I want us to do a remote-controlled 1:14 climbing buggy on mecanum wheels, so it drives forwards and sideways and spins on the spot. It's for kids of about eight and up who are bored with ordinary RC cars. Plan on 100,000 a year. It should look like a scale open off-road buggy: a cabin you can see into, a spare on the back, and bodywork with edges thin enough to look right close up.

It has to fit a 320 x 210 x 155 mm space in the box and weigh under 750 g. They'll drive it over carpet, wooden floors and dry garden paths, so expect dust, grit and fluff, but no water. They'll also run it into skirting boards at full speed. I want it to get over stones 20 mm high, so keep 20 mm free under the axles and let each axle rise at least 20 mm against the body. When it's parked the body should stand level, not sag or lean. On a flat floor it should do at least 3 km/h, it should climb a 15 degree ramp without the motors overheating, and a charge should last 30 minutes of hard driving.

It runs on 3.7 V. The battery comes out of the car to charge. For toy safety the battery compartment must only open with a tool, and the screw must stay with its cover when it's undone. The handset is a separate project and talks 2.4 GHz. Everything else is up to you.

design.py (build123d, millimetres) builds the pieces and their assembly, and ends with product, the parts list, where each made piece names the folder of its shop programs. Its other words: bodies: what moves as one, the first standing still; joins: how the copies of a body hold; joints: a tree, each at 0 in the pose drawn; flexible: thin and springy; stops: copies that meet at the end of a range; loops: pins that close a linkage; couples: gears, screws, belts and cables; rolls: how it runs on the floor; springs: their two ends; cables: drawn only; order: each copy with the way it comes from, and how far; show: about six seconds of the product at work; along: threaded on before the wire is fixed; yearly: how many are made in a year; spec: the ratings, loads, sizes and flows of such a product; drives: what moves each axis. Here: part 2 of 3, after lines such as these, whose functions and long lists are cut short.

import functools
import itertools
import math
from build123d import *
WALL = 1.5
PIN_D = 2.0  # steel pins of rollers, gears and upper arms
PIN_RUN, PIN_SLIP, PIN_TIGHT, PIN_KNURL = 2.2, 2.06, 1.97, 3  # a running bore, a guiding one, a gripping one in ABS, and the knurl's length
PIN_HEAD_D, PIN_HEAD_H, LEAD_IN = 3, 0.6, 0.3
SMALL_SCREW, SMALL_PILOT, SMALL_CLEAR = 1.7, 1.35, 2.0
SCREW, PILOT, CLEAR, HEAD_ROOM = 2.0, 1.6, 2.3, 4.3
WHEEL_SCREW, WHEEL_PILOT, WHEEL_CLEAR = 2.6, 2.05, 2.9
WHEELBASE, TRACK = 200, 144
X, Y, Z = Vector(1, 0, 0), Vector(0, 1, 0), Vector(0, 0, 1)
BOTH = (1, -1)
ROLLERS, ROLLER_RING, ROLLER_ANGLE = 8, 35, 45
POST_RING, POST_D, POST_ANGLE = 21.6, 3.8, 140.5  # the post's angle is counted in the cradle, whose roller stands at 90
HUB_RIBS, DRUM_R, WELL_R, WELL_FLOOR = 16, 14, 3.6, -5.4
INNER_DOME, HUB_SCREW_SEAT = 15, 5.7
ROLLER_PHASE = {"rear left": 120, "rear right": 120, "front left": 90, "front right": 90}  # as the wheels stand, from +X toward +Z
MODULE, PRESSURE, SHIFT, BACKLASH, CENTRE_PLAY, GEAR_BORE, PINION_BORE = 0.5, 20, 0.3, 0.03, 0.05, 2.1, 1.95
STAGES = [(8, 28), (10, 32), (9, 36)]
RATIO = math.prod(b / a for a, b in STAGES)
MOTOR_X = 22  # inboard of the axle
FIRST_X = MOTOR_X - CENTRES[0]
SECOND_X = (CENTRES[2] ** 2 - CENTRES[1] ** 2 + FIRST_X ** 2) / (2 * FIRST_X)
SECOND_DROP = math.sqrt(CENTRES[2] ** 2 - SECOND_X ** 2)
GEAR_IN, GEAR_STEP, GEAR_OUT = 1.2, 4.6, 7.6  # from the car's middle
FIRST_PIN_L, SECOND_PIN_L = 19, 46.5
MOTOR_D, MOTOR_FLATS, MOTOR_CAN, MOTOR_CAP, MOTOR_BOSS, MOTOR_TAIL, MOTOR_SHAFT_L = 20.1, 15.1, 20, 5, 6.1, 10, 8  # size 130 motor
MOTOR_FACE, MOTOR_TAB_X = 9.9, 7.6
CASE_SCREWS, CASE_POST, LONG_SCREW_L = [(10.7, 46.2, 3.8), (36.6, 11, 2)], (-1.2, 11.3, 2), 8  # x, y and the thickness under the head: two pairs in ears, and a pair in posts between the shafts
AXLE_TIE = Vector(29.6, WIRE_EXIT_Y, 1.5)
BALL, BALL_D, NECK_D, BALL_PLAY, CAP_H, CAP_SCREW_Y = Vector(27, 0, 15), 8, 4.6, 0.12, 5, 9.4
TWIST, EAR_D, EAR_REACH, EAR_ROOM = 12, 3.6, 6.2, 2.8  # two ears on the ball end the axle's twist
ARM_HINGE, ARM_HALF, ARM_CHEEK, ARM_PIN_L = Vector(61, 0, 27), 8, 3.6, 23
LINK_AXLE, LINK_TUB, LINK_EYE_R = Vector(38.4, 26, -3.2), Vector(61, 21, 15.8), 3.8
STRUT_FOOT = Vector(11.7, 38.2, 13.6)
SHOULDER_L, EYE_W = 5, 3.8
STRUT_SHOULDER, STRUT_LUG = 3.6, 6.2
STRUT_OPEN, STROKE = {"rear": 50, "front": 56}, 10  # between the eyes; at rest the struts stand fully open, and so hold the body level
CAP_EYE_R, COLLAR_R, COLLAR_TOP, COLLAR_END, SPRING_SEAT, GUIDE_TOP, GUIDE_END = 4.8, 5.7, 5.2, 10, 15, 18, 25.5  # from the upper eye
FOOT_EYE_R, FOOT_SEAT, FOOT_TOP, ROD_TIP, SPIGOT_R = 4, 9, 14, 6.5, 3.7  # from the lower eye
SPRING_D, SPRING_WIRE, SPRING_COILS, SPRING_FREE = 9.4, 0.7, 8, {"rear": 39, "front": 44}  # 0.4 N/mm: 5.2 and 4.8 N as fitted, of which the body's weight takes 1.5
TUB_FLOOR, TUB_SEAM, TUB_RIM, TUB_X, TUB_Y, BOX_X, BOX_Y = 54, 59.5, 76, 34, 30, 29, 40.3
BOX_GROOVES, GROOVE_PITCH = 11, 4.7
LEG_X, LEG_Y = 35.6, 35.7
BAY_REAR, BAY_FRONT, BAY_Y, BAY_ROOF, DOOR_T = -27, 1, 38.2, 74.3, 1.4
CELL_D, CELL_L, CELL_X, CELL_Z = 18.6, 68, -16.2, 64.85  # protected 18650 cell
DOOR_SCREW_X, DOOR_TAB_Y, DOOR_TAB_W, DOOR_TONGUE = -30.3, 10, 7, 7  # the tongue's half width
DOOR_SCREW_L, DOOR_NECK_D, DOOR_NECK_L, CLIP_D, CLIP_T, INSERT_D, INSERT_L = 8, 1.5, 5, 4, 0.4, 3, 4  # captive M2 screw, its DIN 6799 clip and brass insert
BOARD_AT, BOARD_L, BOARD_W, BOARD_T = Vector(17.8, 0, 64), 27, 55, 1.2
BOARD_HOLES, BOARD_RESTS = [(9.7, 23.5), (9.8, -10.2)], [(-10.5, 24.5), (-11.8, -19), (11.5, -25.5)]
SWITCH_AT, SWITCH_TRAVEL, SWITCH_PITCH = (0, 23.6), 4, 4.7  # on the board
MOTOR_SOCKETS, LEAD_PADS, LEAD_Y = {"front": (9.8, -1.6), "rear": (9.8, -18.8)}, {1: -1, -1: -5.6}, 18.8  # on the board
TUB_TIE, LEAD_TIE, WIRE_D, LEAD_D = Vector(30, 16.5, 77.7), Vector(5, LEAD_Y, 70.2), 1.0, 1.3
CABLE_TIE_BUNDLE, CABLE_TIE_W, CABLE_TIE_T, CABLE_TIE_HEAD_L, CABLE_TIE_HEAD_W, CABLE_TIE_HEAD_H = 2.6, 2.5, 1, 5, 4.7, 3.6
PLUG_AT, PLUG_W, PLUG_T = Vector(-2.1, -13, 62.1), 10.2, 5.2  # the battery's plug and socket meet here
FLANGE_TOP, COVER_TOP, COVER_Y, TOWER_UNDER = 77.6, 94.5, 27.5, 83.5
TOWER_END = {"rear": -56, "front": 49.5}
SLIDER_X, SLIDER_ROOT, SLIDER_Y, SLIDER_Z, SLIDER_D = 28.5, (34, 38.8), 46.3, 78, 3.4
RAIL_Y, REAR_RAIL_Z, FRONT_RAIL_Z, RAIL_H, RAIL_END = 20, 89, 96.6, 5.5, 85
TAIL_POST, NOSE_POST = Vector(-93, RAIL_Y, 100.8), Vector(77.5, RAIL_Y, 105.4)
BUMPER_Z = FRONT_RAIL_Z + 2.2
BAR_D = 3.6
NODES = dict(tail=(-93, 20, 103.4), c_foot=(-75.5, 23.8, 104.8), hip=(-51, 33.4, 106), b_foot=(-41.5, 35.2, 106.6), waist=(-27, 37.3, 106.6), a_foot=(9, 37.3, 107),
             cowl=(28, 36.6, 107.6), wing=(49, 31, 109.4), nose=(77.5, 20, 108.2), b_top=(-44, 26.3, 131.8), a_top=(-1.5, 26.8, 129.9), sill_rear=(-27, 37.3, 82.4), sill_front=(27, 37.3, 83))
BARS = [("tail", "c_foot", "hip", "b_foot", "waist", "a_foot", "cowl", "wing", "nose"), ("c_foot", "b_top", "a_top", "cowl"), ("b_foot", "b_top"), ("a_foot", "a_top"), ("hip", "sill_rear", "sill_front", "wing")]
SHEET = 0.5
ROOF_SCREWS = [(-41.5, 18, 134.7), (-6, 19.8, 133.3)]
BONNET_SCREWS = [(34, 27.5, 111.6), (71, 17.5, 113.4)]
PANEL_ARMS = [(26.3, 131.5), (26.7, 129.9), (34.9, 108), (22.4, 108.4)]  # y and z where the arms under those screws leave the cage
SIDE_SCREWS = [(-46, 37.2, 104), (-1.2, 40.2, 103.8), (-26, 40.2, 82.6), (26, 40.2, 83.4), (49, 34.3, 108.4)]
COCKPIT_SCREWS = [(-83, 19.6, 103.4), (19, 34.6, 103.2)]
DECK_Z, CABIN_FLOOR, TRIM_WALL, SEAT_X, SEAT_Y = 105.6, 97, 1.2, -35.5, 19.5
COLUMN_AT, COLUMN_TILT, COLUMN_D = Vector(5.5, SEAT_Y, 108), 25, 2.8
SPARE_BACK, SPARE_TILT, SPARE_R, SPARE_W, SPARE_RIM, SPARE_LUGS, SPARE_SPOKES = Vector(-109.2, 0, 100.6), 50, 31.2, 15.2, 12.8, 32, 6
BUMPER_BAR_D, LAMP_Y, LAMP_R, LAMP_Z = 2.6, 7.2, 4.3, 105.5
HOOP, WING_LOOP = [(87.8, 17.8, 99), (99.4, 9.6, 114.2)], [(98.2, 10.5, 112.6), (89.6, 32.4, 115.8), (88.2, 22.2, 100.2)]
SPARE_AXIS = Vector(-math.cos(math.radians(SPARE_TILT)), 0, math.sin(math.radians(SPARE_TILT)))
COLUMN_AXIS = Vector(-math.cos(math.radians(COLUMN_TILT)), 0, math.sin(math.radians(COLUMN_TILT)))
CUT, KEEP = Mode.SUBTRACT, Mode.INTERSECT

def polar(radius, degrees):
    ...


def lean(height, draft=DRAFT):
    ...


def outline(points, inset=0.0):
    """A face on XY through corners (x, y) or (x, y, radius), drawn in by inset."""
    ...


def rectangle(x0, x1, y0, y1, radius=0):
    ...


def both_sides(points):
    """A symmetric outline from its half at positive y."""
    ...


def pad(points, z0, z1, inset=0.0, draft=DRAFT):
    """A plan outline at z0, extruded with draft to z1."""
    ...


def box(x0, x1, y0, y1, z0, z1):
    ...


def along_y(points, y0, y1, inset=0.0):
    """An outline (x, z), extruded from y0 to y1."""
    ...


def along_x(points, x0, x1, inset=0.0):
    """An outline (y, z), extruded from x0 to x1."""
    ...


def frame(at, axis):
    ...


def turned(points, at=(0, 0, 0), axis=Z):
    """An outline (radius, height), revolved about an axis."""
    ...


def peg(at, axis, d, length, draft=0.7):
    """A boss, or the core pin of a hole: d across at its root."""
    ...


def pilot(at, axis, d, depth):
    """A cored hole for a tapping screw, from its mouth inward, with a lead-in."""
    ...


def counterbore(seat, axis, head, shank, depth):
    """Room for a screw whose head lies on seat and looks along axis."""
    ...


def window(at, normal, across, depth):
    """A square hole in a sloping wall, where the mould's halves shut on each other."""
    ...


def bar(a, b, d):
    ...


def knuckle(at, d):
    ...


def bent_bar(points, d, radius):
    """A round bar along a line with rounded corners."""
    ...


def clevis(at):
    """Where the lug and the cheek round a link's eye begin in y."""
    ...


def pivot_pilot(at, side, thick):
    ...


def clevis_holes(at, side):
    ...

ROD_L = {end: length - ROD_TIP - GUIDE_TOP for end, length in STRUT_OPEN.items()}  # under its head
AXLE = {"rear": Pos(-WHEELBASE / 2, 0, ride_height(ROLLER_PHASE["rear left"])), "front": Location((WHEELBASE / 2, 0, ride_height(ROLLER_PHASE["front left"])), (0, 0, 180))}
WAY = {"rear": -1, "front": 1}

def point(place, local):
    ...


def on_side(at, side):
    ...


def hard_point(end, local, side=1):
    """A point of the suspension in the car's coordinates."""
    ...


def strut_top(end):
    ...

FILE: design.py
STRUT_TOP = {end: strut_top(end) for end in AXLE}


def spring_length(end):
    return STRUT_OPEN[end] - SPRING_SEAT - FOOT_SEAT


def spring(end):
    with BuildPart() as coil:
        with BuildSketch():
            Circle(SPRING_D / 2)
            Circle(SPRING_D / 2 - SPRING_WIRE, mode=CUT)
        extrude(amount=spring_length(end))
    return coil.part


def make_rear_spring():
    return spring("rear")


def make_front_spring():
    return spring("front")


# ================================================================ Tub
TUB_PLAN = both_sides([(-TUB_X, TUB_Y, 3), (-BOX_X, TUB_Y), (-BOX_X, BOX_Y, 2.5), (BOX_X, BOX_Y, 2.5), (BOX_X, TUB_Y), (TUB_X, TUB_Y, 3)])
BAY_PLAN = rectangle(BAY_REAR, BAY_FRONT, -BAY_Y, BAY_Y, 1.5)
CORNERS = [(a, b) for a in BOTH for b in BOTH]


def leg_ear(way, side):
    return [(way * x, side * y, *r) for x, y, *r in ((BOX_X - 1, TUB_Y - 1), (TUB_X - 0.4, TUB_Y - 1), (LEG_X + 3.4, LEG_Y - 2.4, 2), (LEG_X + 3.4, LEG_Y + 3.4, 3.2), (LEG_X - 3.4, LEG_Y + 3.4, 2), (BOX_X - 1, LEG_Y - 1))]


def on_board(x, y, z=0.0):
    return BOARD_AT + Vector(x, y, z)


def tub_room(inset):
    with BuildPart() as room:
        add(pad(TUB_PLAN, TUB_RIM + 1, TUB_FLOOR + inset, inset))
        add(pad(rectangle(BAY_REAR, BAY_FRONT, -50, 50), TUB_FLOOR, BAY_ROOF + inset * 0.9, -inset), mode=CUT)
    return room.part


def clevis_rooms(end, side, depth):
    """Between the drafted faces of a link's lug and of its cheek, from the rim to that depth under the pivot."""
    pivot = hard_point(end, LINK_TUB)
    return [pad(rectangle(WAY[end] * (TUB_X - 1.2), pivot.X + WAY[end] * 3.5, side * inner, side * (inner + thick)), TUB_RIM, pivot.Z - depth, -lean(TUB_RIM - pivot.Z, 0.6), 0.6) for inner, thick in clevis(pivot)]


def tub_lugs(end, side):
    """A cheek for the upper arm's pin, and a ribbed clevis for the lower link."""
    way, hinge, pivot = WAY[end], hard_point(end, ARM_HINGE), hard_point(end, LINK_TUB)
    wall = way * (TUB_X - 1)
    ribbed = along_y([(wall, pivot.Z - 3.4), (pivot.X + way * 3, pivot.Z - 3.2, 3), (pivot.X + way * 3, pivot.Z + 3.2, 3), (way * (TUB_X + 0.7), pivot.Z + 3.4, 1), (way * (TUB_X + 0.3), TUB_RIM), (wall, TUB_RIM)], -TUB_Y, TUB_Y)
    with BuildPart() as lugs:
        add(along_y([(wall, TUB_RIM), (wall, TUB_FLOOR + 0.5), (hinge.X + way * 2.8, hinge.Z - 2.8, 2.6), (hinge.X + way * 3, TUB_RIM)], side * ARM_HALF, side * (ARM_HALF + 4)))
        add(pad(rectangle(-50, 50, side * (ARM_HALF + 0.22), side * (ARM_HALF + ARM_CHEEK)), TUB_RIM, TUB_FLOOR, draft=0.6), mode=KEEP)
        add([ribbed & room for room in clevis_rooms(end, side, 4)])
    return lugs.solids()


def arm_pin_seat(end):
    """Where the pin's head stops, on the right cheek."""
    hinge = hard_point(end, ARM_HINGE)
    return hinge - Y * (ARM_HALF + ARM_CHEEK - lean(TUB_RIM - hinge.Z, 0.6))


def arm_pin_holes(end):
    """The first cheek grips the knurl under the head; the point slips into the second."""
    grip = [(0, -0.2), (PIN_TIGHT / 2 + LEAD_IN, -0.2), (PIN_TIGHT / 2 + LEAD_IN, 0), (PIN_TIGHT / 2, LEAD_IN), (PIN_TIGHT / 2, ARM_HALF), (0, ARM_HALF)]
    return [turned(grip, arm_pin_seat(end), Y), peg(hard_point(end, ARM_HINGE), Y, PIN_SLIP, ARM_HALF + 4, 0)]


def door_boss_room():
    """From below: the way of the screw, and the seat of the insert, which the screw draws onto its shoulder."""
    seat, top = DOOR_NECK_L, DOOR_NECK_L + INSERT_L
    return turned([(0, 0), (CLEAR / 2 + 0.4, 0), (CLEAR / 2, seat), (INSERT_D / 2 - 0.04, seat), (INSERT_D / 2 - 0.04, top - LEAD_IN), (INSERT_D / 2 + LEAD_IN, top + 0.05), (0, top + 0.05)], (DOOR_SCREW_X, 0, TUB_FLOOR))


def bay_ribs(side):
    """A saddle and an end stop for the cell, with the door against their feet."""
    with BuildPart() as ribs:
        add(pad(rectangle(BAY_REAR - 0.6, BAY_FRONT + 0.6, side * 26 - 0.6, side * 26 + 0.6), TUB_FLOOR + DOOR_T, BAY_ROOF + 0.5, draft=-0.6))
        add(along_y([(CELL_X - 9.6, TUB_FLOOR), (CELL_X - 9.4, CELL_Z + 9.4, 9.2), (CELL_X + 9.4, CELL_Z + 9.4, 9.2), (CELL_X + 9.6, TUB_FLOOR)], -40, 40), mode=CUT)
        add(along_y([(CELL_X + 11.2, TUB_FLOOR), (CELL_X + 11.4, CELL_Z + 7, 1.5), (BAY_FRONT - 1.4, CELL_Z + 7, 1.5), (BAY_FRONT - 1.2, TUB_FLOOR)], -40, 40), mode=CUT)  # way of the leads
        add(pad(rectangle(CELL_X - 3.6, CELL_X - 2.4, side * (CELL_L / 2 + 0.4), side * (BAY_Y + 0.3)), TUB_FLOOR + DOOR_T, BAY_ROOF + 0.5, draft=-0.6))
    return ribs.solids()


def lead_way():
    """A hole in the bay's roof that the supply socket passes, and a slot below it for its leads."""
    return [pad(rectangle(BAY_FRONT - PLUG_T - 1.8, BAY_FRONT - 0.6, LEAD_Y - PLUG_W / 2 - 0.5, LEAD_Y + PLUG_W / 2 + 0.5), TUB_RIM, BAY_ROOF - 0.1),
            pad(rectangle(BAY_FRONT - 1, BAY_FRONT + 3, LEAD_Y - 1, LEAD_Y + 1), TUB_RIM, LEAD_TIE.Z - 1.6)]


def make_tub():
    switch, post = on_board(*SWITCH_AT), BOARD_AT.Z - TUB_FLOOR - 1
    legs = [Vector(way * LEG_X, side * LEG_Y, TUB_RIM) for way, side in CORNERS]
    grooves = [Solid.extrude(outline([(x, side * (BOX_Y - 0.35)), (x + 0.7, side * (BOX_Y + 0.35)), (x - 0.7, side * (BOX_Y + 0.35))]).moved(Pos(Z=TUB_RIM - 1)), Vector(0, -side * lean(24), -24))
               for x in ((k - (BOX_GROOVES - 1) / 2) * GROOVE_PITCH for k in range(BOX_GROOVES)) for side in BOTH]
    seams = [box(way * (BOX_X + 0.3), way * (TUB_X + 1), side * (TUB_Y - 3.6), side * (TUB_Y + 1), TUB_FLOOR - 1, TUB_SEAM) - pad(TUB_PLAN, TUB_RIM, TUB_FLOOR - 2, 0.35) for way, side in CORNERS]
    with BuildPart() as tub:
        add(pad(TUB_PLAN, TUB_RIM, TUB_FLOOR))
        add([*(pad(leg_ear(way, side), TUB_RIM, TUB_RIM - 2.2) for way, side in CORNERS), *(peg(leg - Z, -Z, 6.5, 3.8) for leg in legs), *(lug for end in AXLE for side in BOTH for lug in tub_lugs(end, side))])
        add([tub_room(WALL), pad(BAY_PLAN, TUB_FLOOR - 0.1, BAY_ROOF), *grooves, *seams], mode=CUT)
        # Bay ribs, the door screw's boss and the board's posts
        add([*bay_ribs(1), *bay_ribs(-1), pad(rectangle(-TUB_X + 1, BAY_REAR - 0.6, -DOOR_TONGUE - 1.6, DOOR_TONGUE + 1.6), TUB_FLOOR + 1, TUB_FLOOR + 3), pad(rectangle(-TUB_X + 1, BAY_REAR - 0.6, -3.4, 3.4), TUB_FLOOR + 2, TUB_FLOOR + DOOR_NECK_L + INSERT_L),
             *(peg(on_board(*at), -Z, 4.2, post, -0.7) for at in BOARD_HOLES), *(peg(on_board(*at), -Z, 2.4, post, -0.7) for at in BOARD_RESTS)])
        # Slots for the door and the switch
        slots = [box(BAY_FRONT - 1, BAY_FRONT + WALL + 0.1, side * DOOR_TAB_Y - DOOR_TAB_W / 2 - 0.2, side * DOOR_TAB_Y + DOOR_TAB_W / 2 + 0.2, TUB_FLOOR - 1, TUB_FLOOR + WALL + 2.2) for side in BOTH]
        slots += [box(-TUB_X - 1, BAY_REAR + 1, -DOOR_TONGUE - 0.2, DOOR_TONGUE + 0.2, TUB_FLOOR - 1, TUB_FLOOR + DOOR_T), box(switch.X - 4.5, switch.X + 4.5, switch.Y - 2, switch.Y + 2, TUB_FLOOR - 1, TUB_FLOOR + 2)]
        add([*slots, *lead_way()], mode=CUT)
        holes = [door_boss_room(), box(-TUB_X - 1, DOOR_SCREW_X + CLIP_D / 2 + 0.3, -CLIP_D / 2 - 0.3, CLIP_D / 2 + 0.3, TUB_FLOOR, TUB_FLOOR + DOOR_T + CLIP_T + 0.15),  # with the slit of its clip
                 *(pilot(on_board(*at), -Z, PILOT, 7) for at in BOARD_HOLES), *(counterbore(leg - Z * 2, -Z, HEAD_ROOM - 0.2, CLEAR, 5) for leg in legs)]
        for end in AXLE:
            holes += [*arm_pin_holes(end), *(hole for side in BOTH for hole in clevis_holes(hard_point(end, LINK_TUB), side))]
        add(holes, mode=CUT)
    return tub.part


def make_battery_door():
    top = TUB_FLOOR + DOOR_T
    with BuildPart() as door:
        add(pad(BAY_PLAN, TUB_FLOOR, top, 0.2, 6))
        add(pad(rectangle(DOOR_SCREW_X - 2.9, BAY_REAR + 2, -DOOR_TONGUE, DOOR_TONGUE, 1.5), TUB_FLOOR, top, draft=0))
        for side in BOTH:
            hook = [(BAY_FRONT - 2, TUB_FLOOR + 0.4), (BAY_FRONT + 0.7, TUB_FLOOR + 0.4), (BAY_FRONT + 0.8, top + 0.2), (BAY_FRONT + 3.4, top + 0.2), (BAY_FRONT + 3.4, top + 1.1), (BAY_FRONT + 2.9, top + 1.5), (BAY_FRONT - 1, top + 1.5), (BAY_FRONT - 2, top)]
            add(along_y(hook, side * DOOR_TAB_Y - DOOR_TAB_W / 2, side * DOOR_TAB_Y + DOOR_TAB_W / 2))
        add(peg((DOOR_SCREW_X, 0, TUB_FLOOR - 1), Z, CLEAR - 0.2, 4, 0), mode=CUT)
    return door.part


COVER_PLAN = rectangle(TOWER_END["rear"], TOWER_END["front"], -COVER_Y, COVER_Y, 2.5)
COVER_UNDER = [(-115, REAR_RAIL_Z), (TOWER_END["rear"] - 3, REAR_RAIL_Z), (TOWER_END["rear"] - 0.5, TOWER_UNDER), (-46, TOWER_UNDER), (-41, FLANGE_TOP), (41, FLANGE_TOP), (45, TOWER_UNDER),
               (TOWER_END["front"] + 0.5, TOWER_UNDER), (TOWER_END["front"] + 3, REAR_RAIL_Z), (63, FRONT_RAIL_Z), (110, FRONT_RAIL_Z)]


def under_cover():
    return along_y([*COVER_UNDER, (110, 40), (-115, 40)], -70, 70)


def spare_bracket(inset=0.0):
    """A sloping face between two cheeks, open below and in front."""
    up = Y.cross(SPARE_AXIS)
    low, high = SPARE_BACK - up * 5.2, SPARE_BACK + up * 5.2
    front = [(-90, REAR_RAIL_Z + RAIL_H), (-89.8, 80)] if not inset else [(-85, high.Z), (-85, 78)]
    with BuildPart() as bracket:
        add(along_y([(low.X - 0.3, 80 - 2 * inset), (low.X, low.Z), (high.X, high.Z), (high.X + 3, high.Z), *front], -7, 7, inset))
        add(pad(rectangle(-120, -70, -5.4, 5.4), 78, 106, inset), mode=KEEP)
    return bracket.part


def cover_rails(side):
    """Out to the tail and the nose, with the posts that carry the cage."""
    y, front_top = side * RAIL_Y, FRONT_RAIL_Z + 3.6
    with BuildPart() as rails:
        add(pad(rectangle(TOWER_END["front"] - 1, RAIL_END - 1, y - 1.6, y + 1.6), 83, front_top + 1))
        add(along_y([(45, 80), (45, COVER_TOP - 0.3), (50, COVER_TOP - 0.3), (62, front_top), (95, front_top), (95, 80)], -30, 30), mode=KEEP)
        add([pad(rectangle(TAIL_POST.X, TOWER_END["rear"] + 1, y - half, y + half), 83, REAR_RAIL_Z + high) for half, high in ((1.4, RAIL_H - 0.2), (2.2, 1.8))])
        add([pad(rectangle(NOSE_POST.X, RAIL_END, y - 2.2, y + 2.2), 90, BUMPER_Z + 2.2, draft=0.6), *(peg(on_side(post, side), -Z, 6.2, 14, -0.7) for post in (TAIL_POST, NOSE_POST))])
    return rails.solids()


def strut_block(end, side):
    """Fills the corner behind a strut's boss."""
    top, way = STRUT_TOP[end], WAY[end]
    return pad(rectangle(top.X - way * 2.8, TOWER_END[end] - way * 1.2, side * (COVER_Y - 4), side * (COVER_Y - 1.3)), top.Z - 2.8, COVER_TOP - 1, draft=-0.6)


def wall_fork(way, side):
    """Straddles the tub's end wall, which the upper arm pushes and pulls."""
    inner, outer, y = TUB_X - WALL - 0.15, TUB_X + 0.15, side * (ARM_HALF - 2.5)
    with BuildPart() as fork:
        add(pad(rectangle(way * (inner - 3.2), way * (outer + 3.2), y - 0.6, y + 0.6), TUB_RIM - 2.2, COVER_TOP - 1, draft=-0.6))
        add(along_y([(way * x, TUB_RIM + z) for x, z in ((inner - 0.5, -2.3), (inner, -1.4), (inner + 0.03, 0.1), (outer - 0.03, 0.1), (outer, -1.4), (outer + 0.5, -2.3))], y - 2, y + 2), mode=CUT)
    return fork.part


def make_tub_cover():
    slider = [(-SLIDER_ROOT[0], SLIDER_ROOT[1]), (-SLIDER_X, SLIDER_Y), (SLIDER_X, SLIDER_Y), SLIDER_ROOT]
    slider_foot = [(BOX_X - 3, BOX_Y - 3), (LEG_X + 1.5, BOX_Y - 3), (LEG_X - 3.2, BOX_Y + 1.8), (BOX_X - 3, BOX_Y - 0.3)]
    tops = [on_side(top, side) for top in STRUT_TOP.values() for side in BOTH]
    with BuildPart() as cover:
        add(pad(COVER_PLAN, FLANGE_TOP - 1, COVER_TOP))
        add([*cover_rails(1), *cover_rails(-1), spare_bracket(), pad(rectangle(TAIL_POST.X - 2.5, TAIL_POST.X + 2.5, -RAIL_Y, RAIL_Y), 85, REAR_RAIL_Z + RAIL_H - 0.4),
             pad(rectangle(66.5, 69.5, -RAIL_Y, RAIL_Y), 90, FRONT_RAIL_Z + 3.2)])
        add(under_cover(), mode=CUT)
        add([pad(TUB_PLAN, TUB_RIM, FLANGE_TOP, draft=0), *(pad(leg_ear(way, side), TUB_RIM, FLANGE_TOP, draft=0) for way, side in CORNERS)])
        add([pad([(way * x, side * y) for x, y in slider_foot], TUB_RIM, FLANGE_TOP, draft=0) for way, side in CORNERS])
        add([bent_bar([(x, side * y, SLIDER_Z) for x, y in slider], SLIDER_D, 4) for side in BOTH])  # rock sliders
        add([pad(COVER_PLAN, TUB_RIM - 1, COVER_TOP - WALL, WALL), spare_bracket(1.7)], mode=CUT)
        add([*(pad(rectangle(way * (TUB_X - 1.3), way * TUB_X, -COVER_Y + 1, COVER_Y - 1), TUB_RIM, COVER_TOP - 1, draft=-0.6) for way in BOTH),  # close the tub's ends
             *(peg(top - Y * math.copysign(SHOULDER_L / 2, top.Y), Y * -math.copysign(1, top.Y), 5.6, 4.4, -3) for top in tops), *(strut_block(end, side) for end in AXLE for side in BOTH), *(wall_fork(way, side) for way, side in CORNERS),
             *(peg((BOX_X - WALL - 1.5, side * (BOX_Y - WALL - 1.5), TUB_RIM + 0.5), -Z, 2.6, 2.5, 5) for side in BOTH)])  # dowels in the tub's corners
        holes = [window(SPARE_BACK, SPARE_AXIS, WHEEL_CLEAR, 2.2), *(pivot_pilot(top, math.copysign(1, top.Y), STRUT_LUG + 0.2) for top in tops)]
        holes += [along_x([(way * TUB_TIE.Y + y, TUB_RIM + z, *r) for y, z, *r in ((-1.7, -1), (-1.5, 3.2, 0.8), (1.5, 3.2, 0.8), (1.7, -1))], way * (TUB_X - 3), way * (TUB_X + 1)) for way in BOTH]  # wire ways
        holes += [peg((x, side * y, TUB_RIM - 1), Z, CLEAR, 4, 0) for x, y in ((LEG_X, LEG_Y), (-LEG_X, LEG_Y)) for side in BOTH]
        holes += [counterbore(on_side(post, side) - Z * 2, -Z, HEAD_ROOM - 0.3, CLEAR, 14) for post in (TAIL_POST, NOSE_POST) for side in BOTH]
        add([*holes, *(pilot((RAIL_END - 0.1, side * RAIL_Y, BUMPER_Z), -X, SMALL_PILOT, 4.8) for side in BOTH)], mode=CUT)
    return cover.part


# ================================================================ Body
def cage_ties():
    """Half cross bars: their outer ends, and their diameters there."""
    return [(NODES["b_top"], BAR_D - 0.1), (NODES["a_top"], BAR_D - 0.1), (NODES["tail"], 4.3), (NODES["nose"], 4.3)]


@functools.cache
def cage_side():
    down, posts = ROOF_SCREWS + BONNET_SCREWS, (TAIL_POST, NOSE_POST)
    with BuildPart() as cage:
        add([knuckle(at, BAR_D + 0.2) for at in NODES.values()])
        for k, run in enumerate(BARS):
            add([bar(NODES[a], NODES[b], BAR_D - 0.04 * k) for a, b in zip(run, run[1:])])
        add([peg(at, -Y, d, at[1], 0.6) for at, d in cage_ties()])
        add([turned([(0, 0), (2.3, 0), (2.3, 6), (1.8, 14.6), (0, 14.8)], (way * LEG_X, LEG_Y, FLANGE_TOP)) for way in BOTH])  # legs down to the tub
        add([along_y([(-74, 105.4), (-69.6, 109.8), (-67, 105.4)], 24.4, 26.4), along_y([(-LEG_X, 80), (-29.5, 85), (-LEG_X, 91)], LEG_Y - 0.4, LEG_Y + 1.4)])  # gussets
        add([*(turned([(0, 0), (3, 0), (3, 5.2, 1), (0, 5.4)], post) for post in posts), *(peg((x, root, level), -Y, 4.1, root - y + 2.2, 0.6) for (x, y, z), (root, level) in zip(down, PANEL_ARMS))])
        add([knuckle((x, root, level), 4.2) for (x, _, _), (root, level) in zip(down, PANEL_ARMS)])
        add([*(peg((x, y, z - SHEET), -Z, 3.6, z - SHEET - level, -0.6) for (x, y, z), (_, level) in zip(down, PANEL_ARMS)), *(peg((x, y - SHEET, z), -Y, 4.1, 4.8, -0.7) for x, y, z in SIDE_SCREWS), *(peg(at, Y, 6, 4.2, 1) for at in COCKPIT_SCREWS)])
        add([*(counterbore((x, y + 2.4, z), Y, 3.7, SMALL_CLEAR, 5) for x, y, z in COCKPIT_SCREWS), *(pilot((x, y, z - SHEET), -Z, SMALL_PILOT, 8) for x, y, z in down),
             *(pilot((x, y - SHEET, z), -Y, SMALL_PILOT, 6) for x, y, z in SIDE_SCREWS), *(pilot(post, Z, PILOT, 4.6) for post in posts),
             *(pilot((way * LEG_X, LEG_Y, FLANGE_TOP), Z, PILOT, 6) for way in BOTH)], mode=CUT)
    return cage.part


def make_left_cage():
    with BuildPart() as cage:
        add(cage_side())
        for (x, y, z), _ in cage_ties()[2:]:
            add(peg((x, 0, z), -Y, 1.6, 2, 3))  # dowels into the other half
    return cage.part


def make_right_cage():
    with BuildPart() as cage:
        add(cage_side())
        mirror(about=Plane.XZ, mode=Mode.REPLACE)
        for (x, y, z), _ in cage_ties()[2:]:
            add(peg((x, 0.1, z), -Y, 1.7, 2.5, 2), mode=CUT)
    return cage.part


# Crowned panels: x, half width, height at the edge, height in the middle
ROOF_ROWS = [(-50, 31, 132.4, 134.0), (-43, 31, 133.3, 135.1), (-24, 31, 133.3, 135.2), (-5, 31, 131.9, 133.8), (4, 31, 130.5, 132.4)]
BONNET_ROWS = [(26, 39.4, 108.4, 111.6), (40, 36.8, 109.8, 115), (56, 32.8, 110.4, 117.8), (71, 27.4, 110, 115), (85, 22.8, 109, 111.4)]
ROOF_TRIM = both_sides([(-46.2, 28, 2), (0.8, 28.6, 2)])
BONNET_TRIM = both_sides([(32, 12, 30), (29.5, 37.2, 2), (50, 33.6, 20), (81, 22.6, 3)])
SIDE_PLAN = [(-62, 35.4), (-30, 40.2, 30), (30, 40.2, 12), (60, 32.2)]
SIDE_TRIM = [(-53.6, 107.6, 2), (-27.6, 80.1, 3), (29.4, 80.6, 3), (54, 111.6, 2), (27, 108, 30)]


def crown(rows, inset):
    """All that lies under a crowned skin, or inset under it."""
    sections, shares = [], [k / 16 for k in range(17)]
    for x, half, edge, middle in rows:
        skin = Edge.make_bezier(*[(x, half * across, edge + (middle - edge) * rise) for across, rise in ((-1, 0), (-0.92, 1.1), (-0.65, 1.05), (0.65, 1.05), (0.92, 1.1), (1, 0))])
        curve = skin.geom_adaptor()
        top = [Vector(curve.Value(u)) + Vector(curve.DN(u, 1)).normalized().cross(X) * inset for u in shares]
        foot = [top[-1], (x, top[-1].Y, edge - 12 - inset), (x, top[0].Y, edge - 12 - inset), top[0]]
        sections.append(Wire([Edge.make_spline(top, parameters=shares) if inset else skin, *(Edge.make_line(a, b) for a, b in zip(foot, foot[1:]))]))
    return Solid.make_loft(sections)


def pairs(seats):
    return [(x, side * y, z) for x, y, z in seats for side in BOTH]

def panel_form(name, inset=0.0):
    """All that lies under a panel's outer skin, or with inset under its inner one; a flat seat is pressed in under each screw head on a slope."""
    flat = 1.9 + inset / 3
    with BuildPart() as form:
        if name == "side":
            add(pad([*SIDE_PLAN, (60, 20), (-62, 20)], 72, 120, inset, 0))
            seats, axis = [SIDE_SCREWS[0], SIDE_SCREWS[-1]], Y
        else:
            add(crown(ROOF_ROWS if name == "roof" else BONNET_ROWS, inset))
            seats, axis = pairs(ROOF_SCREWS if name == "roof" else BONNET_SCREWS), Z
        add([turned([(0, -inset), (flat, -inset), (flat + 4, 3 - inset), (0, 3 - inset)], seat, axis) for seat in seats], mode=CUT)
    return form.part


def pressed_panel(name, trim, seats, axis):
    outer, inner = panel_form(name), panel_form(name, SHEET)
    with BuildPart() as panel:
        add(outer)
        add(trim, mode=KEEP)
        add(inner, mode=CUT)
        for seat in seats:
            add(peg(Vector(seat) + axis, -axis, SMALL_CLEAR, 3, 0), mode=CUT)
    return panel.part


def make_roof():
    return pressed_panel("roof", pad(ROOF_TRIM, 128, 140, draft=0), pairs(ROOF_SCREWS), Z)


def make_bonnet():
    return pressed_panel("bonnet", pad(BONNET_TRIM, 105, 125, draft=0), pairs(BONNET_SCREWS), Z)


def make_left_panel():
    return pressed_panel("side", along_y(SIDE_TRIM, 28, 45), SIDE_SCREWS, Y)


def make_right_panel():
    with BuildPart() as panel:
        add(make_left_panel())
        mirror(about=Plane.XZ, mode=Mode.REPLACE)
    return panel.part


COCKPIT_PLAN = both_sides([(-88.5, 17.4, 2), (-76, 20.6), (-51, 30.6), (-27, 34.6), (24, 34.6), (29.2, 33.2, 1)])
COCKPIT_UNDER = [(-110, 101), (-50, 101), (-44, CABIN_FLOOR - TRIM_WALL), (50, CABIN_FLOOR - TRIM_WALL)]


def under_cockpit():
    return along_y([*COCKPIT_UNDER, (50, 70), (-110, 70)], -60, 60)


def sloped(profile, y0, y1, inset):
    """A side outline (x, z) between two drafted cheeks."""
    with BuildPart() as block:
        add(along_y(profile, y0 - 1, y1 + 1, inset))
        add(pad(rectangle(-100, 50, y0, y1), 90, 125, inset, 1.5), mode=KEEP)
    return block.part


@functools.cache
def cockpit_body(inset=0.0):
    foot, rake = 93 - 2 * inset, Y.cross(COLUMN_AXIS)
    high, low = COLUMN_AT + rake * 7.6, COLUMN_AT - rake * 5
    seat = lambda points: [(SEAT_X + x, *rest) for x, *rest in points]
    with BuildPart() as body:
        add(pad(COCKPIT_PLAN, foot, DECK_Z - inset, inset, 0.6))
        add(pad(both_sides([(SEAT_X + 1, 28.4, 2), (-24, 30.6), (13, 30.6, 2)]), DECK_Z + 1, CABIN_FLOOR - inset, -inset, 2), mode=CUT)
        add([pad(rectangle(-81, -69.5, -16.5, 16.5, 1.8), 100, 110.2 - inset, inset, 2),  # tool box
             pad(rectangle(-65.5, -48.5, -10, 5.5, 1.8), 100, 109.3 - inset, inset, 2),  # jerry can
             sloped([(9.5, foot), (11, 109.2, 2), (28.4, 110.6), (28.8, foot)], -32.4, 32.4, inset)])  # dashboard
        add([sloped([(7, foot), (7.6, 111.6, 1), (18, 112.2, 1), (20, foot)], -11.6, 11.6, inset),  # centre hood
             sloped([(-24, foot), (-23, 99.8, 1), (-3, 99.8), (8.2, 110), (12, 110), (12.4, foot)], -7.8, 7.8, inset),  # console and tunnel
             sloped([(low.X - 0.5, foot), (low.X, low.Z), (high.X, high.Z, 1.5), (17, high.Z - 1.5, 2), (21, foot)], SEAT_Y - 7.5, SEAT_Y + 8.5, inset)])  # instrument cowl
        for y in (SEAT_Y, -SEAT_Y):
            add([pad(rectangle(SEAT_X + 0.4, SEAT_X + 9, y - 6.4, y + 6.4, 2.8), foot, 122 - inset, inset, 1.2),  # head rest
                 sloped(seat([(-0.2, foot), (0.8, 114.6, 2), (9.6, 114.6, 1.5), (12, 100.4), (28, 100.8, 1.5), (29, foot)]), y - 9.8, y + 9.8, inset)])  # back and cushion
            if not inset:  # the bolsters are thin enough to stay solid
                add([sloped(seat([(4, foot), (4, 114), (10, 114, 3), (21, 107, 12), (27, 100), (27, foot)]), y + edge * 8 - 1.6, y + edge * 8 + 1.6, 0) for edge in BOTH])
    return body.part


def make_cockpit():
    with BuildPart() as cockpit:
        add(cockpit_body())
        add([cockpit_body(TRIM_WALL), *(box(x - 0.5, x + 0.5, -14, 14, 109.95, 111) for x in (-77.2, -73.4))], mode=CUT)  # with the tool box's lid grooves
        bottle = turned([(0, 0), (2.7, 0.1, 0.6), (2.7, 11, 1.5), (1.1, 13), (1.1, 15), (1.7, 15.2), (1.7, 17), (0, 17.1)], (-49.5, 14, DECK_Z - 0.15), -X) - box(-70, -40, 5, 25, DECK_Z - 5, DECK_Z - 0.1)
        add([bottle,  # fire extinguisher
             *(box(-7, 7, -0.5, 0.5, 109, 109.7).moved(Location((-57, -2.2, 0), (0, 0, turn * 41))) for turn in BOTH),  # cross on the jerry can
             *(box(-64 + 2.2 * k, -40, -13.4 - 2.8 * k, -12.4 - 2.8 * k, DECK_Z - 0.3, DECK_Z + 0.45) for k in range(5)),  # tread strips
             *(box(-0.6 + 2.1 * k, 0.6 + 2.1 * k, -4.5, 4.5, 101.7 + 1.91 * k, 103.3 + 1.91 * k) for k in range(4))])  # switches on the console
        for x, y, z in COCKPIT_SCREWS:
            add([*(pad(rectangle(x - 2.1, x + 2.1, side * (y - 5), side * (y - 1)), DECK_Z - 0.4, z - 2.2, draft=0.6) for side in BOTH),
                 *(pad(rectangle(x - 2.4, x + 2.4, side * (y - 1.8), side * (y + lean(z - 93, 0.6))), 93, DECK_Z - 0.2, draft=0.6) for side in BOTH)])
        x, y, z = COCKPIT_SCREWS[1]
        add([box(x - 2, x + 2, side * (y - 4.95), side * (y - 3.2), DECK_Z - 1, 109.2) for side in BOTH])  # up into the dashboard
        add([under_cockpit(), window(COLUMN_AT, COLUMN_AXIS, COLUMN_D + 0.06, 1.6),
             *(pilot((x, side * y, z), Y * -side, SMALL_PILOT, 5.2) for x, y, z in COCKPIT_SCREWS for side in BOTH)], mode=CUT)
    return cockpit.part


def make_steering_wheel():
    """Rises along z from the instrument cowl."""
    with BuildPart() as wheel:
        with Locations((0, 0, 8)):
            Torus(7.2, 1.1)
            with PolarLocations(0, 3, start_angle=90):
                add(box(1, 7, -0.9, 0.9, -0.6, 0.6))
        add(pad(rectangle(-COLUMN_D / 2, COLUMN_D / 2, -COLUMN_D / 2, COLUMN_D / 2, 0.5), 0, -2.6, draft=0.6))  # square peg
        add(turned([(0, 0), (2, 0), (2.1, 6.5), (2.8, 7.3), (2.8, 9, 0.6), (0, 9.2)]))
    return wheel.part


def make_bull_bar():
    base = RAIL_END + 2.6
    with BuildPart() as bumper:
        add(bar((base, -RAIL_Y, BUMPER_Z), (base, RAIL_Y, BUMPER_Z), 3.6))
        add(bent_bar([*HOOP, *((x, -y, z) for x, y, z in HOOP[::-1])], BUMPER_BAR_D + 0.2, 2.6))
        for side in BOTH:
            add(bent_bar([(x, side * y, z) for x, y, z in WING_LOOP], BUMPER_BAR_D - 0.2, 4.4))
            add(turned([(0, 0), (3.15, 0), (3.2, base - RAIL_END), (3.1, 5.4), (0, 5.4)], (RAIL_END, side * RAIL_Y, BUMPER_Z), X))
            add(turned([(0, 0), (2.4, 0), (LAMP_R, 3.6, 2.4), (LAMP_R + 0.1, 6), (LAMP_R - 1.1, 6), (LAMP_R - 1.3, 4.2), (0, 3.4)], (base - 0.6, side * LAMP_Y, LAMP_Z), X))
            add(box(base - 0.5, base + 3.9, side * LAMP_Y - 1.2, side * LAMP_Y + 1.2, BUMPER_Z, LAMP_Z - 3.3) + box(base - 0.5, base + 2.4, side * LAMP_Y - 1.2, side * LAMP_Y + 1.2, BUMPER_Z, LAMP_Z - 1.5))
            add(peg((RAIL_END - 1, side * RAIL_Y, BUMPER_Z), X, SMALL_CLEAR, 4, 0), mode=CUT)
            add(peg((RAIL_END + 1.8, side * RAIL_Y, BUMPER_Z), X, 3.6, 6, -1), mode=CUT)
    return bumper.part


def tyre_form(grow):
    """The spare's carcass, or with grow the top of its lugs."""
    crest = SPARE_R - 1.8
    return turned([(12.4, 0), (crest + grow, 0), (crest - 0.3 + grow, SPARE_W - 1.6 + grow, 3 - grow / 2), (20, SPARE_W - 1.2 + grow / 2, 10), (12.4, SPARE_RIM - 1)])


def make_spare_wheel():
    """Rises along z from its open back."""
    lug = lambda inner, outer, half, foot: pad([(inner, -half * inner / SPARE_R), (outer, -half * outer / SPARE_R), (outer, half * outer / SPARE_R), (inner, half * inner / SPARE_R)], foot, SPARE_W + 3, draft=0.6)
    spoke = pad([(2, -1.2), (11.6, -2), (11.6, 2), (2, 1.2)], SPARE_RIM - 4.4, SPARE_RIM - 1.8, draft=6) - box(4.8, 10, -0.5, 0.5, SPARE_RIM - 2.3, SPARE_RIM)
    rib = along_y([(2, 0), (4.8, 0), (11.5, SPARE_RIM - 5.2), (11.5, SPARE_RIM - 4.2), (2, SPARE_RIM - 4.2)], -1, 1) & pad(rectangle(0, 13, -0.7, 0.7), SPARE_RIM - 4, -1, draft=0.7)
    with BuildPart() as spare:
        with PolarLocations(0, SPARE_LUGS // 2):
            add([lug(25.6, SPARE_R + 1, 3, 0), lug(20.6, 24.4, 2.4, SPARE_W - 3)])
        with PolarLocations(0, SPARE_LUGS // 2, start_angle=360 / SPARE_LUGS):
            add(lug(23, SPARE_R + 1, 1.7, 0))
        add(tyre_form(1.8), mode=KEEP)
        add(tyre_form(0))
        add(turned([(0, -1), (SPARE_R - 3.1, -1), (SPARE_R - 3.4, SPARE_W - 2.9, 2), (20, SPARE_W - 2.6, 10), (12.6, SPARE_RIM - 2.4), (0, SPARE_RIM - 2.4)]), mode=CUT)
        add(turned([(10.8, SPARE_RIM - 5.4), (12, SPARE_RIM - 5.4), (12.9, SPARE_RIM - 1.9), (12.9, SPARE_RIM, 0.6), (11.2, SPARE_RIM, 0.6)]))  # rim
        with PolarLocations(0, SPARE_SPOKES):
            add([spoke, rib])
        add(turned([(0, 0), (2.7, 0), (2.8, SPARE_RIM - 4.4), (4, SPARE_RIM - 4.4), (3.8, SPARE_RIM - 1.4), (2, SPARE_RIM - 0.9), (0, SPARE_RIM - 0.9)]))
        add([pilot((0, 0, 0), Z, WHEEL_PILOT, 9), peg((0, 0, SPARE_RIM), -Z, 1.9, 2.6)], mode=CUT)
    return spare.part


def make_receiver_board():
    with BuildPart() as board:
        add(pad(rectangle(-BOARD_L / 2, BOARD_L / 2, -BOARD_W / 2, BOARD_W / 2), 0, BOARD_T, draft=0))
        with Locations(*BOARD_HOLES):
            Cylinder(1.1, 4 * BOARD_T, mode=CUT)
        with Locations(*[(SWITCH_AT[0] + x, SWITCH_AT[1]) for x in (-SWITCH_PITCH, 0, SWITCH_PITCH)]):
            Cylinder(0.8, 4 * BOARD_T, mode=CUT)
        with Locations(*[(x, LEAD_Y) for x in LEAD_PADS.values()]):
            Cylinder(0.58, 4 * BOARD_T, mode=CUT)
    return board.part


# ================================================================ Bought parts
def cross_recess(top, across):
    with BuildPart() as recess:
        add(box(-across, across, -across / 9, across / 9, top - across, top + 1))
        add(box(-across / 9, across / 9, -across, across, top - across, top + 1))
        add(turned([(0, top - across * 0.45), (across * 0.15, top - across * 0.45), (across * 0.6, top + 0.1), (0, top + 0.1)]), mode=KEEP)
    return recess.part


def tapping_screw(d, length):
    head, high = 0.95 * d, 0.83 * d
    with BuildPart() as screw:
        add(turned([(0, -length), (0.1 * d, -length), (d / 2, 0.8 * d - length), (d / 2, 0), (head, 0), (head, 0.48 * d), (0.65 * d, high), (0, high)]))
        add(cross_recess(high, d), mode=CUT)
    return screw.part


def pivot_screw(length, shoulder, shoulder_l, head):
    """Washer-head tapping screw with a shoulder, whose end seats on z = 0."""
    radius, top = WHEEL_SCREW / 2, shoulder_l + 1.9
    with BuildPart() as screw:
        add(turned([(0, -length), (radius - 0.3, -length), (radius, 0.5 - length), (radius, 0), (shoulder / 2, 0), (shoulder / 2, shoulder_l), (head, shoulder_l), (head, shoulder_l + 0.5), (2, shoulder_l + 0.5), (2, top, 1), (0, top)]))
        add(cross_recess(top, SCREW), mode=CUT)
    return screw.part


def make_door_screw():
    """Captive pan-head screw: only its tip is threaded."""
    radius, neck = SCREW / 2, DOOR_NECK_D / 2
    with BuildPart() as screw:
        add(turned([(0, -DOOR_SCREW_L), (neck, -DOOR_SCREW_L), (radius, 0.25 - DOOR_SCREW_L), (radius, -DOOR_NECK_L), (neck, -DOOR_NECK_L), (neck, 0), (SCREW, 0), (SCREW, 1.6, 0.9), (0, 1.6)]))
        add(cross_recess(1.6, SCREW), mode=CUT)
    return screw.part


def make_door_clip():
    """Open toward +x. It rides on the screw's neck behind the door, and the thread cannot pass it."""
    with BuildPart() as clip:
        with BuildSketch():
            Circle(CLIP_D / 2)
            Circle(DOOR_NECK_D / 2, mode=CUT)
            Polygon((0, -0.6), (CLIP_D / 2, -0.8), (CLIP_D / 2, 0.8), (0, 0.6), align=None, mode=CUT)
        extrude(amount=CLIP_T)
    return clip.part


def make_door_insert():
    with BuildPart() as insert:
        add(turned([(SCREW / 2, 0), (INSERT_D / 2, 0), (INSERT_D / 2, -INSERT_L), (SCREW / 2, -INSERT_L)]))
    return insert.part


def make_motor():
    """Size 130: its front lies on z = 0, the shaft points to +z."""
    back = -MOTOR_CAN - MOTOR_CAP
    with BuildPart() as motor:
        for less, top, length in ((0, 0, MOTOR_CAN), (1, -MOTOR_CAN, MOTOR_CAP)):
            with BuildSketch(Plane.XY.offset(top)):
                Circle((MOTOR_D - less) / 2)
                Rectangle(MOTOR_D + 1, MOTOR_FLATS - less, mode=KEEP)
            extrude(amount=-length)
        fillet(motor.faces().sort_by(Axis.Z)[-1].edges(), 0.9)
        add(peg((0, 0, 0), Z, MOTOR_BOSS, 1.6, 0))
        add(peg((0, 0, back), -Z, MOTOR_TAIL, 2, 0))
        add(peg((0, 0, -2.6), Z, PIN_D + 0.04, 5, 0), mode=CUT)
        for side in BOTH:  # terminals
            add(box(side * MOTOR_TAB_X - 0.2, side * MOTOR_TAB_X + 0.2, -1, 1, back - 3, back))
    return motor.part


def make_motor_shaft():
    with BuildPart() as shaft:
        add(turned([(0, -2.5), (PIN_D / 2, -2.5), (PIN_D / 2, MOTOR_SHAFT_L - 0.2), (PIN_D / 2 - 0.2, MOTOR_SHAFT_L), (0, MOTOR_SHAFT_L)]))
    return shaft.part


def make_motor_capacitor():
    """In the motor's coordinates, its leads on the terminals."""
    level = -MOTOR_CAN - MOTOR_CAP - 3.25
    with BuildPart() as capacitor:
        add(turned([(0, -1), (2, -1, 0.8), (2, 1, 0.8), (0, 1)], (0, 0, level - 0.5)))
        add(box(-MOTOR_TAB_X - 0.2, MOTOR_TAB_X + 0.2, -0.25, 0.25, level - 0.25, level + 0.25))
    return capacitor.part


def make_battery():
    with BuildPart() as cell:
        Cylinder(CELL_D / 2, CELL_L)
        fillet(cell.edges().filter_by(GeomType.CIRCLE), 1)
    return cell.part


def make_aerial():
    """A quarter wave of insulated wire, bent over under the cover."""
    with BuildPart() as aerial:
        add(bent_bar([(0, 0, 0), (0, 0, 23), (-9, 0, 23)], 0.8, 3))
    return aerial.part


def make_switch_body():
    """Seats on the board at z = 0; the lever slides along x."""
    with BuildPart() as body:
        add(box(-6.15, 6.15, -3.25, 3.25, 0, 8))
        add(box(-6.35, 6.35, -3.45, 3.45, 0.8, 8))
        add(box(-4.1, 4.1, -1.6, 1.6, 7, 9), mode=CUT)
        for x in (-SWITCH_PITCH, 0, SWITCH_PITCH):
            add(box(x - 0.6, x + 0.6, -0.2, 0.2, -3.2, 0.8))
    return body.part


def make_switch_lever():
    with BuildPart() as lever:
        add(box(-4, 0, -1.5, 1.5, 7.05, 12))
    return lever.part


def make_motor_socket():
    """JST PH, four ways along y, open upward."""
    with BuildPart() as socket:
        add(box(-2.25, 2.25, -4.95, 4.95, 0, 6))
        add(box(-1.75, 1.75, -4.45, 4.45, 1.6, 7), mode=CUT)
        add(box(1, 3, -1.5, 1.5, 2.5, 7), mode=CUT)  # key way
    return socket.part


def make_motor_plug():
    with BuildPart() as plug:
        add(box(-1.77, 1.77, -4.45, 4.45, 1.6, 6))  # its latching bumps are drawn as a tight fit
        add(box(-2.25, 2.25, -4.9, 4.9, 6, 8))
        add(box(1, 2.25, -1.4, 1.4, 2.8, 6))
    return plug.part


def plug_shell(z0, z1, inset=0.0):
    """XT30: square at one edge and bevelled at the other, so that it goes in one way round."""
    wide, thick = PLUG_W / 2, PLUG_T / 2
    return pad(both_sides([(-wide, thick), (wide - 1.6, thick), (wide, thick - 1.6)]), z0, z1, inset, 0)


def solder_cups(level, way):
    return [peg((pole * 2.5, 0, level), Z * way, 2.4, 2, 0) for pole in BOTH]


def make_battery_socket():
    """On the board's leads; its mouth lies on z = 0."""
    with BuildPart() as socket:
        add([plug_shell(0, 10.5), *solder_cups(10.5, 1)])
        add(plug_shell(-1, 5.5, 0.7), mode=CUT)
    return socket.part


def make_battery_plug():
    with BuildPart() as plug:
        add([plug_shell(-5.5, 0), *solder_cups(-5.5, -1)])
        add(plug_shell(0, 5.4, 0.68))  # the grip of its sprung contacts is drawn as a tight fit
    return plug.part


def make_cable_tie():
    """Drawn tight round wires that run along y, with its head toward -z."""
    r = CABLE_TIE_BUNDLE / 2
    with BuildPart() as tie:
        with Locations((-r - CABLE_TIE_T / 2, 0, -r - CABLE_TIE_HEAD_H / 2)):
            Box(CABLE_TIE_HEAD_L, CABLE_TIE_HEAD_W, CABLE_TIE_HEAD_H)
            fillet(tie.edges().filter_by(Axis.Z), CABLE_TIE_HEAD_L / 5)
            fillet(tie.faces().sort_by(Axis.Z)[0].edges(), CABLE_TIE_T / 3)
            Box(CABLE_TIE_T * 2, CABLE_TIE_W + 0.6, CABLE_TIE_HEAD_H, mode=CUT)  # the slot for the tail
            Box(CABLE_TIE_T, CABLE_TIE_W, CABLE_TIE_HEAD_H)  # the tail, cut flush
        with BuildSketch(Plane.XZ):  # the strap leaves the head sideways and comes back down into it
            Circle(r + CABLE_TIE_T)
            with Locations((-(r + CABLE_TIE_T) / 2, -(r + CABLE_TIE_T) / 2)):
                Rectangle(r + CABLE_TIE_T, r + CABLE_TIE_T)
            Circle(r, mode=CUT)
            with Locations((-r / 2, -r / 2)):
                Rectangle(r, r, mode=CUT)
        extrude(amount=CABLE_TIE_W / 2, both=True)
    return tie.part


# ================================================================ Where each copy goes, what carries it, and when it is fitted
PLACES, BODIES, JOINS, JOINTS, STOPS, LOOPS, COUPLES, DRIVES, SPRINGS, TYRES = {}, {"chassis": []}, [], [], [], [], [], [], [], []
SWING, HALF_SWING = {"rear": [-30.4, 0], "front": [-32.5, 0]}, -15  # the struts shut and open at these angles of the upper arm; in between the axle twists fully
AXLE_ROCK, STRUT_ROCK, LINK_ROCK = 16, 4.5, 13.5  # links and struts follow the axle; each is given its widest angles, which only some poses reach
STRUT_TURN, LINK_TURN = {"rear": [-3, 33], "front": [-31, 3]}, {"rear": [-3, 42], "front": [-44, 3]}


def copy_of(piece, place, body="chassis"):
    PLACES.setdefault(piece, []).append(place)
    name = f"{piece}-{len(PLACES[piece])}"
    BODIES.setdefault(body, []).append(name)
    return name


def rounded(vector):
    return [round(v, 4) for v in vector]


def way_of(place, local):
    return point(place, local) - place.position


def step(copies, way=None, travel=30):
    return {"put": [copies] if isinstance(copies, str) else list(copies), **({"from": rounded(way), "travel": travel} if way else {})}


def tie(place, body="chassis"):
    return {"put": [copy_of("Cable tie", place, body)], "in_place": "tied"}


def joint(name, kind, on, moves, at, axis, **more):
    JOINTS.append({"name": name, "type": kind, "on": on, "moves": moves, "at": rounded(at), "axis": rounded(axis), **more})


def ball_range(rock, turn):
    return {"tilt": [-rock, rock], "lean": [-rock, rock], "turn": turn}


def meshed(angle, teeth, centre, other_teeth, other_centre):
    """The angle of a gear whose teeth fall into the gaps of one that stands at angle."""
    line = math.degrees(math.atan2(other_centre[1] - centre[1], other_centre[0] - centre[0]))
    return line + 180 + 180 / other_teeth - (angle - line) * teeth / other_teeth


def corner_frame(end, side):
    """On the axle, in the car's middle: z out toward that wheel, x toward the other axle."""
    return Plane(AXLE[end].position, x_dir=X * -WAY[end], z_dir=Y * side).location


def corner_name(end, side):
    return f"{end} {'left' if side > 0 else 'right'}"


def wheel_turn(end, side):
    """The hand of that wheel's cradles, the first cradle's turn, and the hub's."""
    corner, phase = corner_frame(end, side), polar(1, ROLLER_PHASE[corner_name(end, side)])
    roller = Vector(phase[0], 0, phase[1])
    turn = math.degrees(math.atan2(roller.dot(way_of(corner, Y)), roller.dot(way_of(corner, X)))) - 90
    hand = -WAY[end] * side
    return hand, turn, turn + (POST_ANGLE if hand > 0 else 180 - POST_ANGLE)


def fit_wheel(end, side):
    name = corner_name(end, side)
    body, out = f"{name} wheel", Y * side
    hand, turn, hub_turn = wheel_turn(end, side)
    middle = corner_frame(end, side) * Pos(Z=TRACK / 2)
    hub, groups, rollers = middle * Rot(Z=hub_turn), [], []
    for k in range(ROLLERS):
        seat, spins = middle * Rot(Z=turn + 360 / ROLLERS * k), f"{name} roller {k + 1}"
        roller = seat * Location((0, ROLLER_RING, 0), (0, hand * ROLLER_ANGLE, 0))
        cradle, pin = copy_of("Cradle A" if hand > 0 else "Cradle B", seat, body), copy_of("Roller pin", roller, body)
        core, sleeve = copy_of("Roller core", roller, spins), copy_of("Roller sleeve", roller, spins)
        JOINS.extend([[cradle, pin, "stake"], [sleeve, core, "overmould"]])
        joint(spins, "hinge", body, spins, roller.position, way_of(roller, Z))
        rollers.append(sleeve)
        groups += [{"group": spins, "steps": [step(core), step(sleeve, way_of(roller, Z), 35), step(pin, way_of(roller, -Z), 40)]},
                   {"group": f"{name} cradle {k + 1}", "steps": [step(cradle), step(f"@{spins}", way_of(seat, Y), 20)]}]
    TYRES.append([body, *rollers])
    outer, inner = copy_of("Outer hub", hub, body), copy_of("Inner hub", hub * Rot(X=180), body)
    screws = [copy_of("Small screw", hub * Location((*polar(POST_RING, 90 * k), -HUB_SCREW_SEAT), (180, 0, 0)), body) for k in range(4)]
    steps = [step(outer), step([f"@{group['group']}" for group in groups[1::2]], -out, 45), step(inner, -out), step(screws, -out, 20)]
    return [*groups, {"group": body, "steps": steps}], [step(f"@{body}", out, 30), step(copy_of("Wheel screw", hub * Pos(Z=WELL_FLOOR), body), out, 40)]


def fit_drive(end, side):
    """One wheel's motor and gears."""
    name, axle, corner = corner_name(end, side), f"{end} axle", corner_frame(end, side)
    centres = [(MOTOR_X, 0), (FIRST_X, 0), (SECOND_X, -SECOND_DROP * way_of(corner, Y).Z), (0, 0)]
    turns = [wheel_turn(end, side)[2]]
    for k in (2, 1, 0):
        turns.insert(0, meshed(turns[0], STAGES[k][1], centres[k + 1], STAGES[k][0], centres[k]))
    bodies = [f"{name} {part}" for part in ("motor", "first gear", "second gear", "wheel")]
    gears = [copy_of(piece, corner * Location((*centre, 0), (0, 0, turn)), body) for piece, centre, turn, body in zip(("Pinion", "First gear", "Second gear", "Output shaft"), centres, turns, bodies)]
    for centre, body in zip(centres[::-1], bodies[::-1]):
        joint(body, "hinge", axle, body, point(corner, (*centre, TRACK / 2 if centre == (0, 0) else GEAR_STEP)), Y)
    for k in (2, 1, 0):
        COUPLES.append({"follows": bodies[k], "drive": bodies[k + 1], "ratio": -STAGES[k][1] / STAGES[k][0], "between": [gears[k], gears[k + 1]]})
    seat = corner * Location((MOTOR_X, 0, MOTOR_FACE), (180, 0, 0))
    motor, shaft, capacitor = copy_of("Motor", seat, axle), copy_of("Motor shaft", seat, bodies[0]), copy_of("Motor capacitor", seat, axle)
    JOINS.extend([[gears[0], shaft, "press"], [capacitor, motor, "solder"]])
    # 0.7 mN m at 0.45 A, and 2.5 stalled at 1.2 A on a charged cell, through 44.8 to 1 at 73 %; the speed is that without load
    DRIVES.append({"joint": bodies[3], "by": [motor, shaft], "rated": 0.023, "peak": 0.08, "speed": round(13000 * 6 / RATIO)})
    return {"group": bodies[0], "steps": [step([motor, shaft]), step(gears[0], Y * -side, 12), step(capacitor, Y * side, 8)]}, gears[1:]


def fit_axle(end):
    place, body, arm_body = AXLE[end], f"{end} axle", f"{end} upper arm"
    joint(f"{end} swing", "hinge", "chassis", arm_body, point(place, ARM_HINGE), way_of(place, -Y), range=SWING[end], lifted=True)
    joint(f"{end} twist", "ball", arm_body, body, point(place, BALL), X, range=ball_range(AXLE_ROCK, [-TWIST, TWIST]), after={f"{end} swing": HALF_SWING}, lifted=True)
    lower, upper, cap = copy_of("Lower case", place * Rot(X=180), body), copy_of("Upper case", place, body), copy_of("Ball cap", place, body)
    arm = copy_of("Upper arm", place, arm_body)
    STOPS.extend({"joint": f"{end} twist.turn", "at": way * TWIST, "between": [arm, upper]} for way in BOTH)
    motors, gears = zip(*(fit_drive(end, side) for side in BOTH))
    first_pin = copy_of("First gear pin", place * frame((FIRST_X, -FIRST_PIN_L / 2, 0), Y), body)
    second_pin = copy_of("Second gear pin", place * frame((SECOND_X, -SECOND_PIN_L / 2, -SECOND_DROP), Y), body)
    screws = [copy_of("Long screw", place * frame((x, side * y, -ear), -Z), body) for x, y, ear in (*CASE_SCREWS, CASE_POST) for side in BOTH]
    cap_screws = [copy_of("Small screw", place * Pos(BALL + Vector(0, side * CAP_SCREW_Y, 1.6)), body) for side in BOTH]
    shafts = [{"group": f"{end} {name} gears", "steps": [step(pin), *(step(gears[k][n], Y * side, 30) for k, side in enumerate(BOTH))]} for n, (name, pin) in enumerate((("first", first_pin), ("second", second_pin)))]
    # The axle is built in its upper half, dome down, where the motors lie on their wires; the first gears roll into mesh on the pinions
    rolled_in = {**step(f"@{end} first gears"), "turn": {"at": rounded(point(place, (MOTOR_X - MODULE * STAGES[0][0] / 2, 0, 0))), "axis": rounded(way_of(place, -Y)), "angle": 12},
                 "path": [rounded(way_of(place, (-1.2, 0, -1.2))), [0, 0, -25]]}
    steps = [step(upper), *(step(f"@{motor['group']}", -Z) for motor in motors), tie(place * Plane(AXLE_TIE, x_dir=-Y, z_dir=Z).location, body), rolled_in, step([g[2] for g in gears], -Z),
             step(f"@{end} second gears", -Z), step(lower, -Z), step(screws, -Z, 25), step(arm, Z, 15), step(cap, Z, 12), step(cap_screws, Z, 12)]
    return [*motors, *shafts, {"group": body, "steps": steps}]


def fit_pivot(piece, at, body):
    side = math.copysign(1, at.Y)
    return copy_of(piece, frame(at - Y * side * SHOULDER_L / 2, Y * side), body)


def fit_suspension(end, side):
    """One corner's lower link and strut."""
    name, axle, out = corner_name(end, side), f"{end} axle", Y * side
    low, high, foot, top = hard_point(end, LINK_AXLE, side), hard_point(end, LINK_TUB, side), hard_point(end, STRUT_FOOT, side), on_side(STRUT_TOP[end], side)
    run = Vector(high.X - low.X, 0, high.Z - low.Z)
    link = copy_of("Lower link", Plane(low, x_dir=run, z_dir=run.cross(out)).location, f"{name} link")
    joint(f"{name} link", "ball", "chassis", f"{name} link", high, Y, range=ball_range(LINK_ROCK, LINK_TURN[end]))
    LOOPS.append({"type": "ball", "between": [f"{name} link", axle], "at": rounded(low), "axis": [0, 1, 0]})
    up = (top - foot).normalized()
    head, heel = (Plane(at, x_dir=Y.cross(up), z_dir=up).location for at in (top, foot))
    strut, plunger = f"{name} strut", f"{name} strut rod"
    cap, barrel = copy_of("Strut cap", head, strut), copy_of("Strut barrel", head, strut)
    rod, eye = copy_of("Strut rod" if end == "rear" else "Front strut rod", heel * Pos(Z=ROD_TIP + ROD_L[end]), plunger), copy_of("Strut foot", heel, plunger)
    coil = copy_of(f"{end.capitalize()} spring", heel * Pos(Z=FOOT_SEAT), strut)
    JOINS.extend([[cap, barrel, "glue"], [rod, eye, "press"]])
    joint(strut, "ball", "chassis", strut, top, Y, range=ball_range(STRUT_ROCK, STRUT_TURN[end]))
    joint(plunger, "slide", strut, plunger, top - up * GUIDE_END, up, range=[0, STROKE])
    STOPS.extend({"joint": plunger, "at": at, "between": [rod, other]} for at, other in ((0, barrel), (STROKE, cap)))
    LOOPS.append({"type": "ball", "between": [plunger, axle], "at": rounded(foot), "axis": [0, 1, 0]})
    SPRINGS.append({"copy": coil, "from": [plunger, rounded(foot + up * FOOT_SEAT)], "to": [strut, rounded(top - up * SPRING_SEAT)]})
    group = {"group": strut, "steps": [step(barrel), step(rod, up, 45), step(cap, up, 10), step(coil, -up, 45), step(eye, -up, 15)]}
    screws = [fit_pivot("Link screw", high, "chassis"), fit_pivot("Link screw", low, axle), fit_pivot("Strut screw", top, "chassis"), fit_pivot("Strut screw", foot, axle)]
    return group, [step(link, -Z, 30), step(screws[:2], out, 25), step(f"@{strut}", out, 20), step(screws[2:], out, 20)]
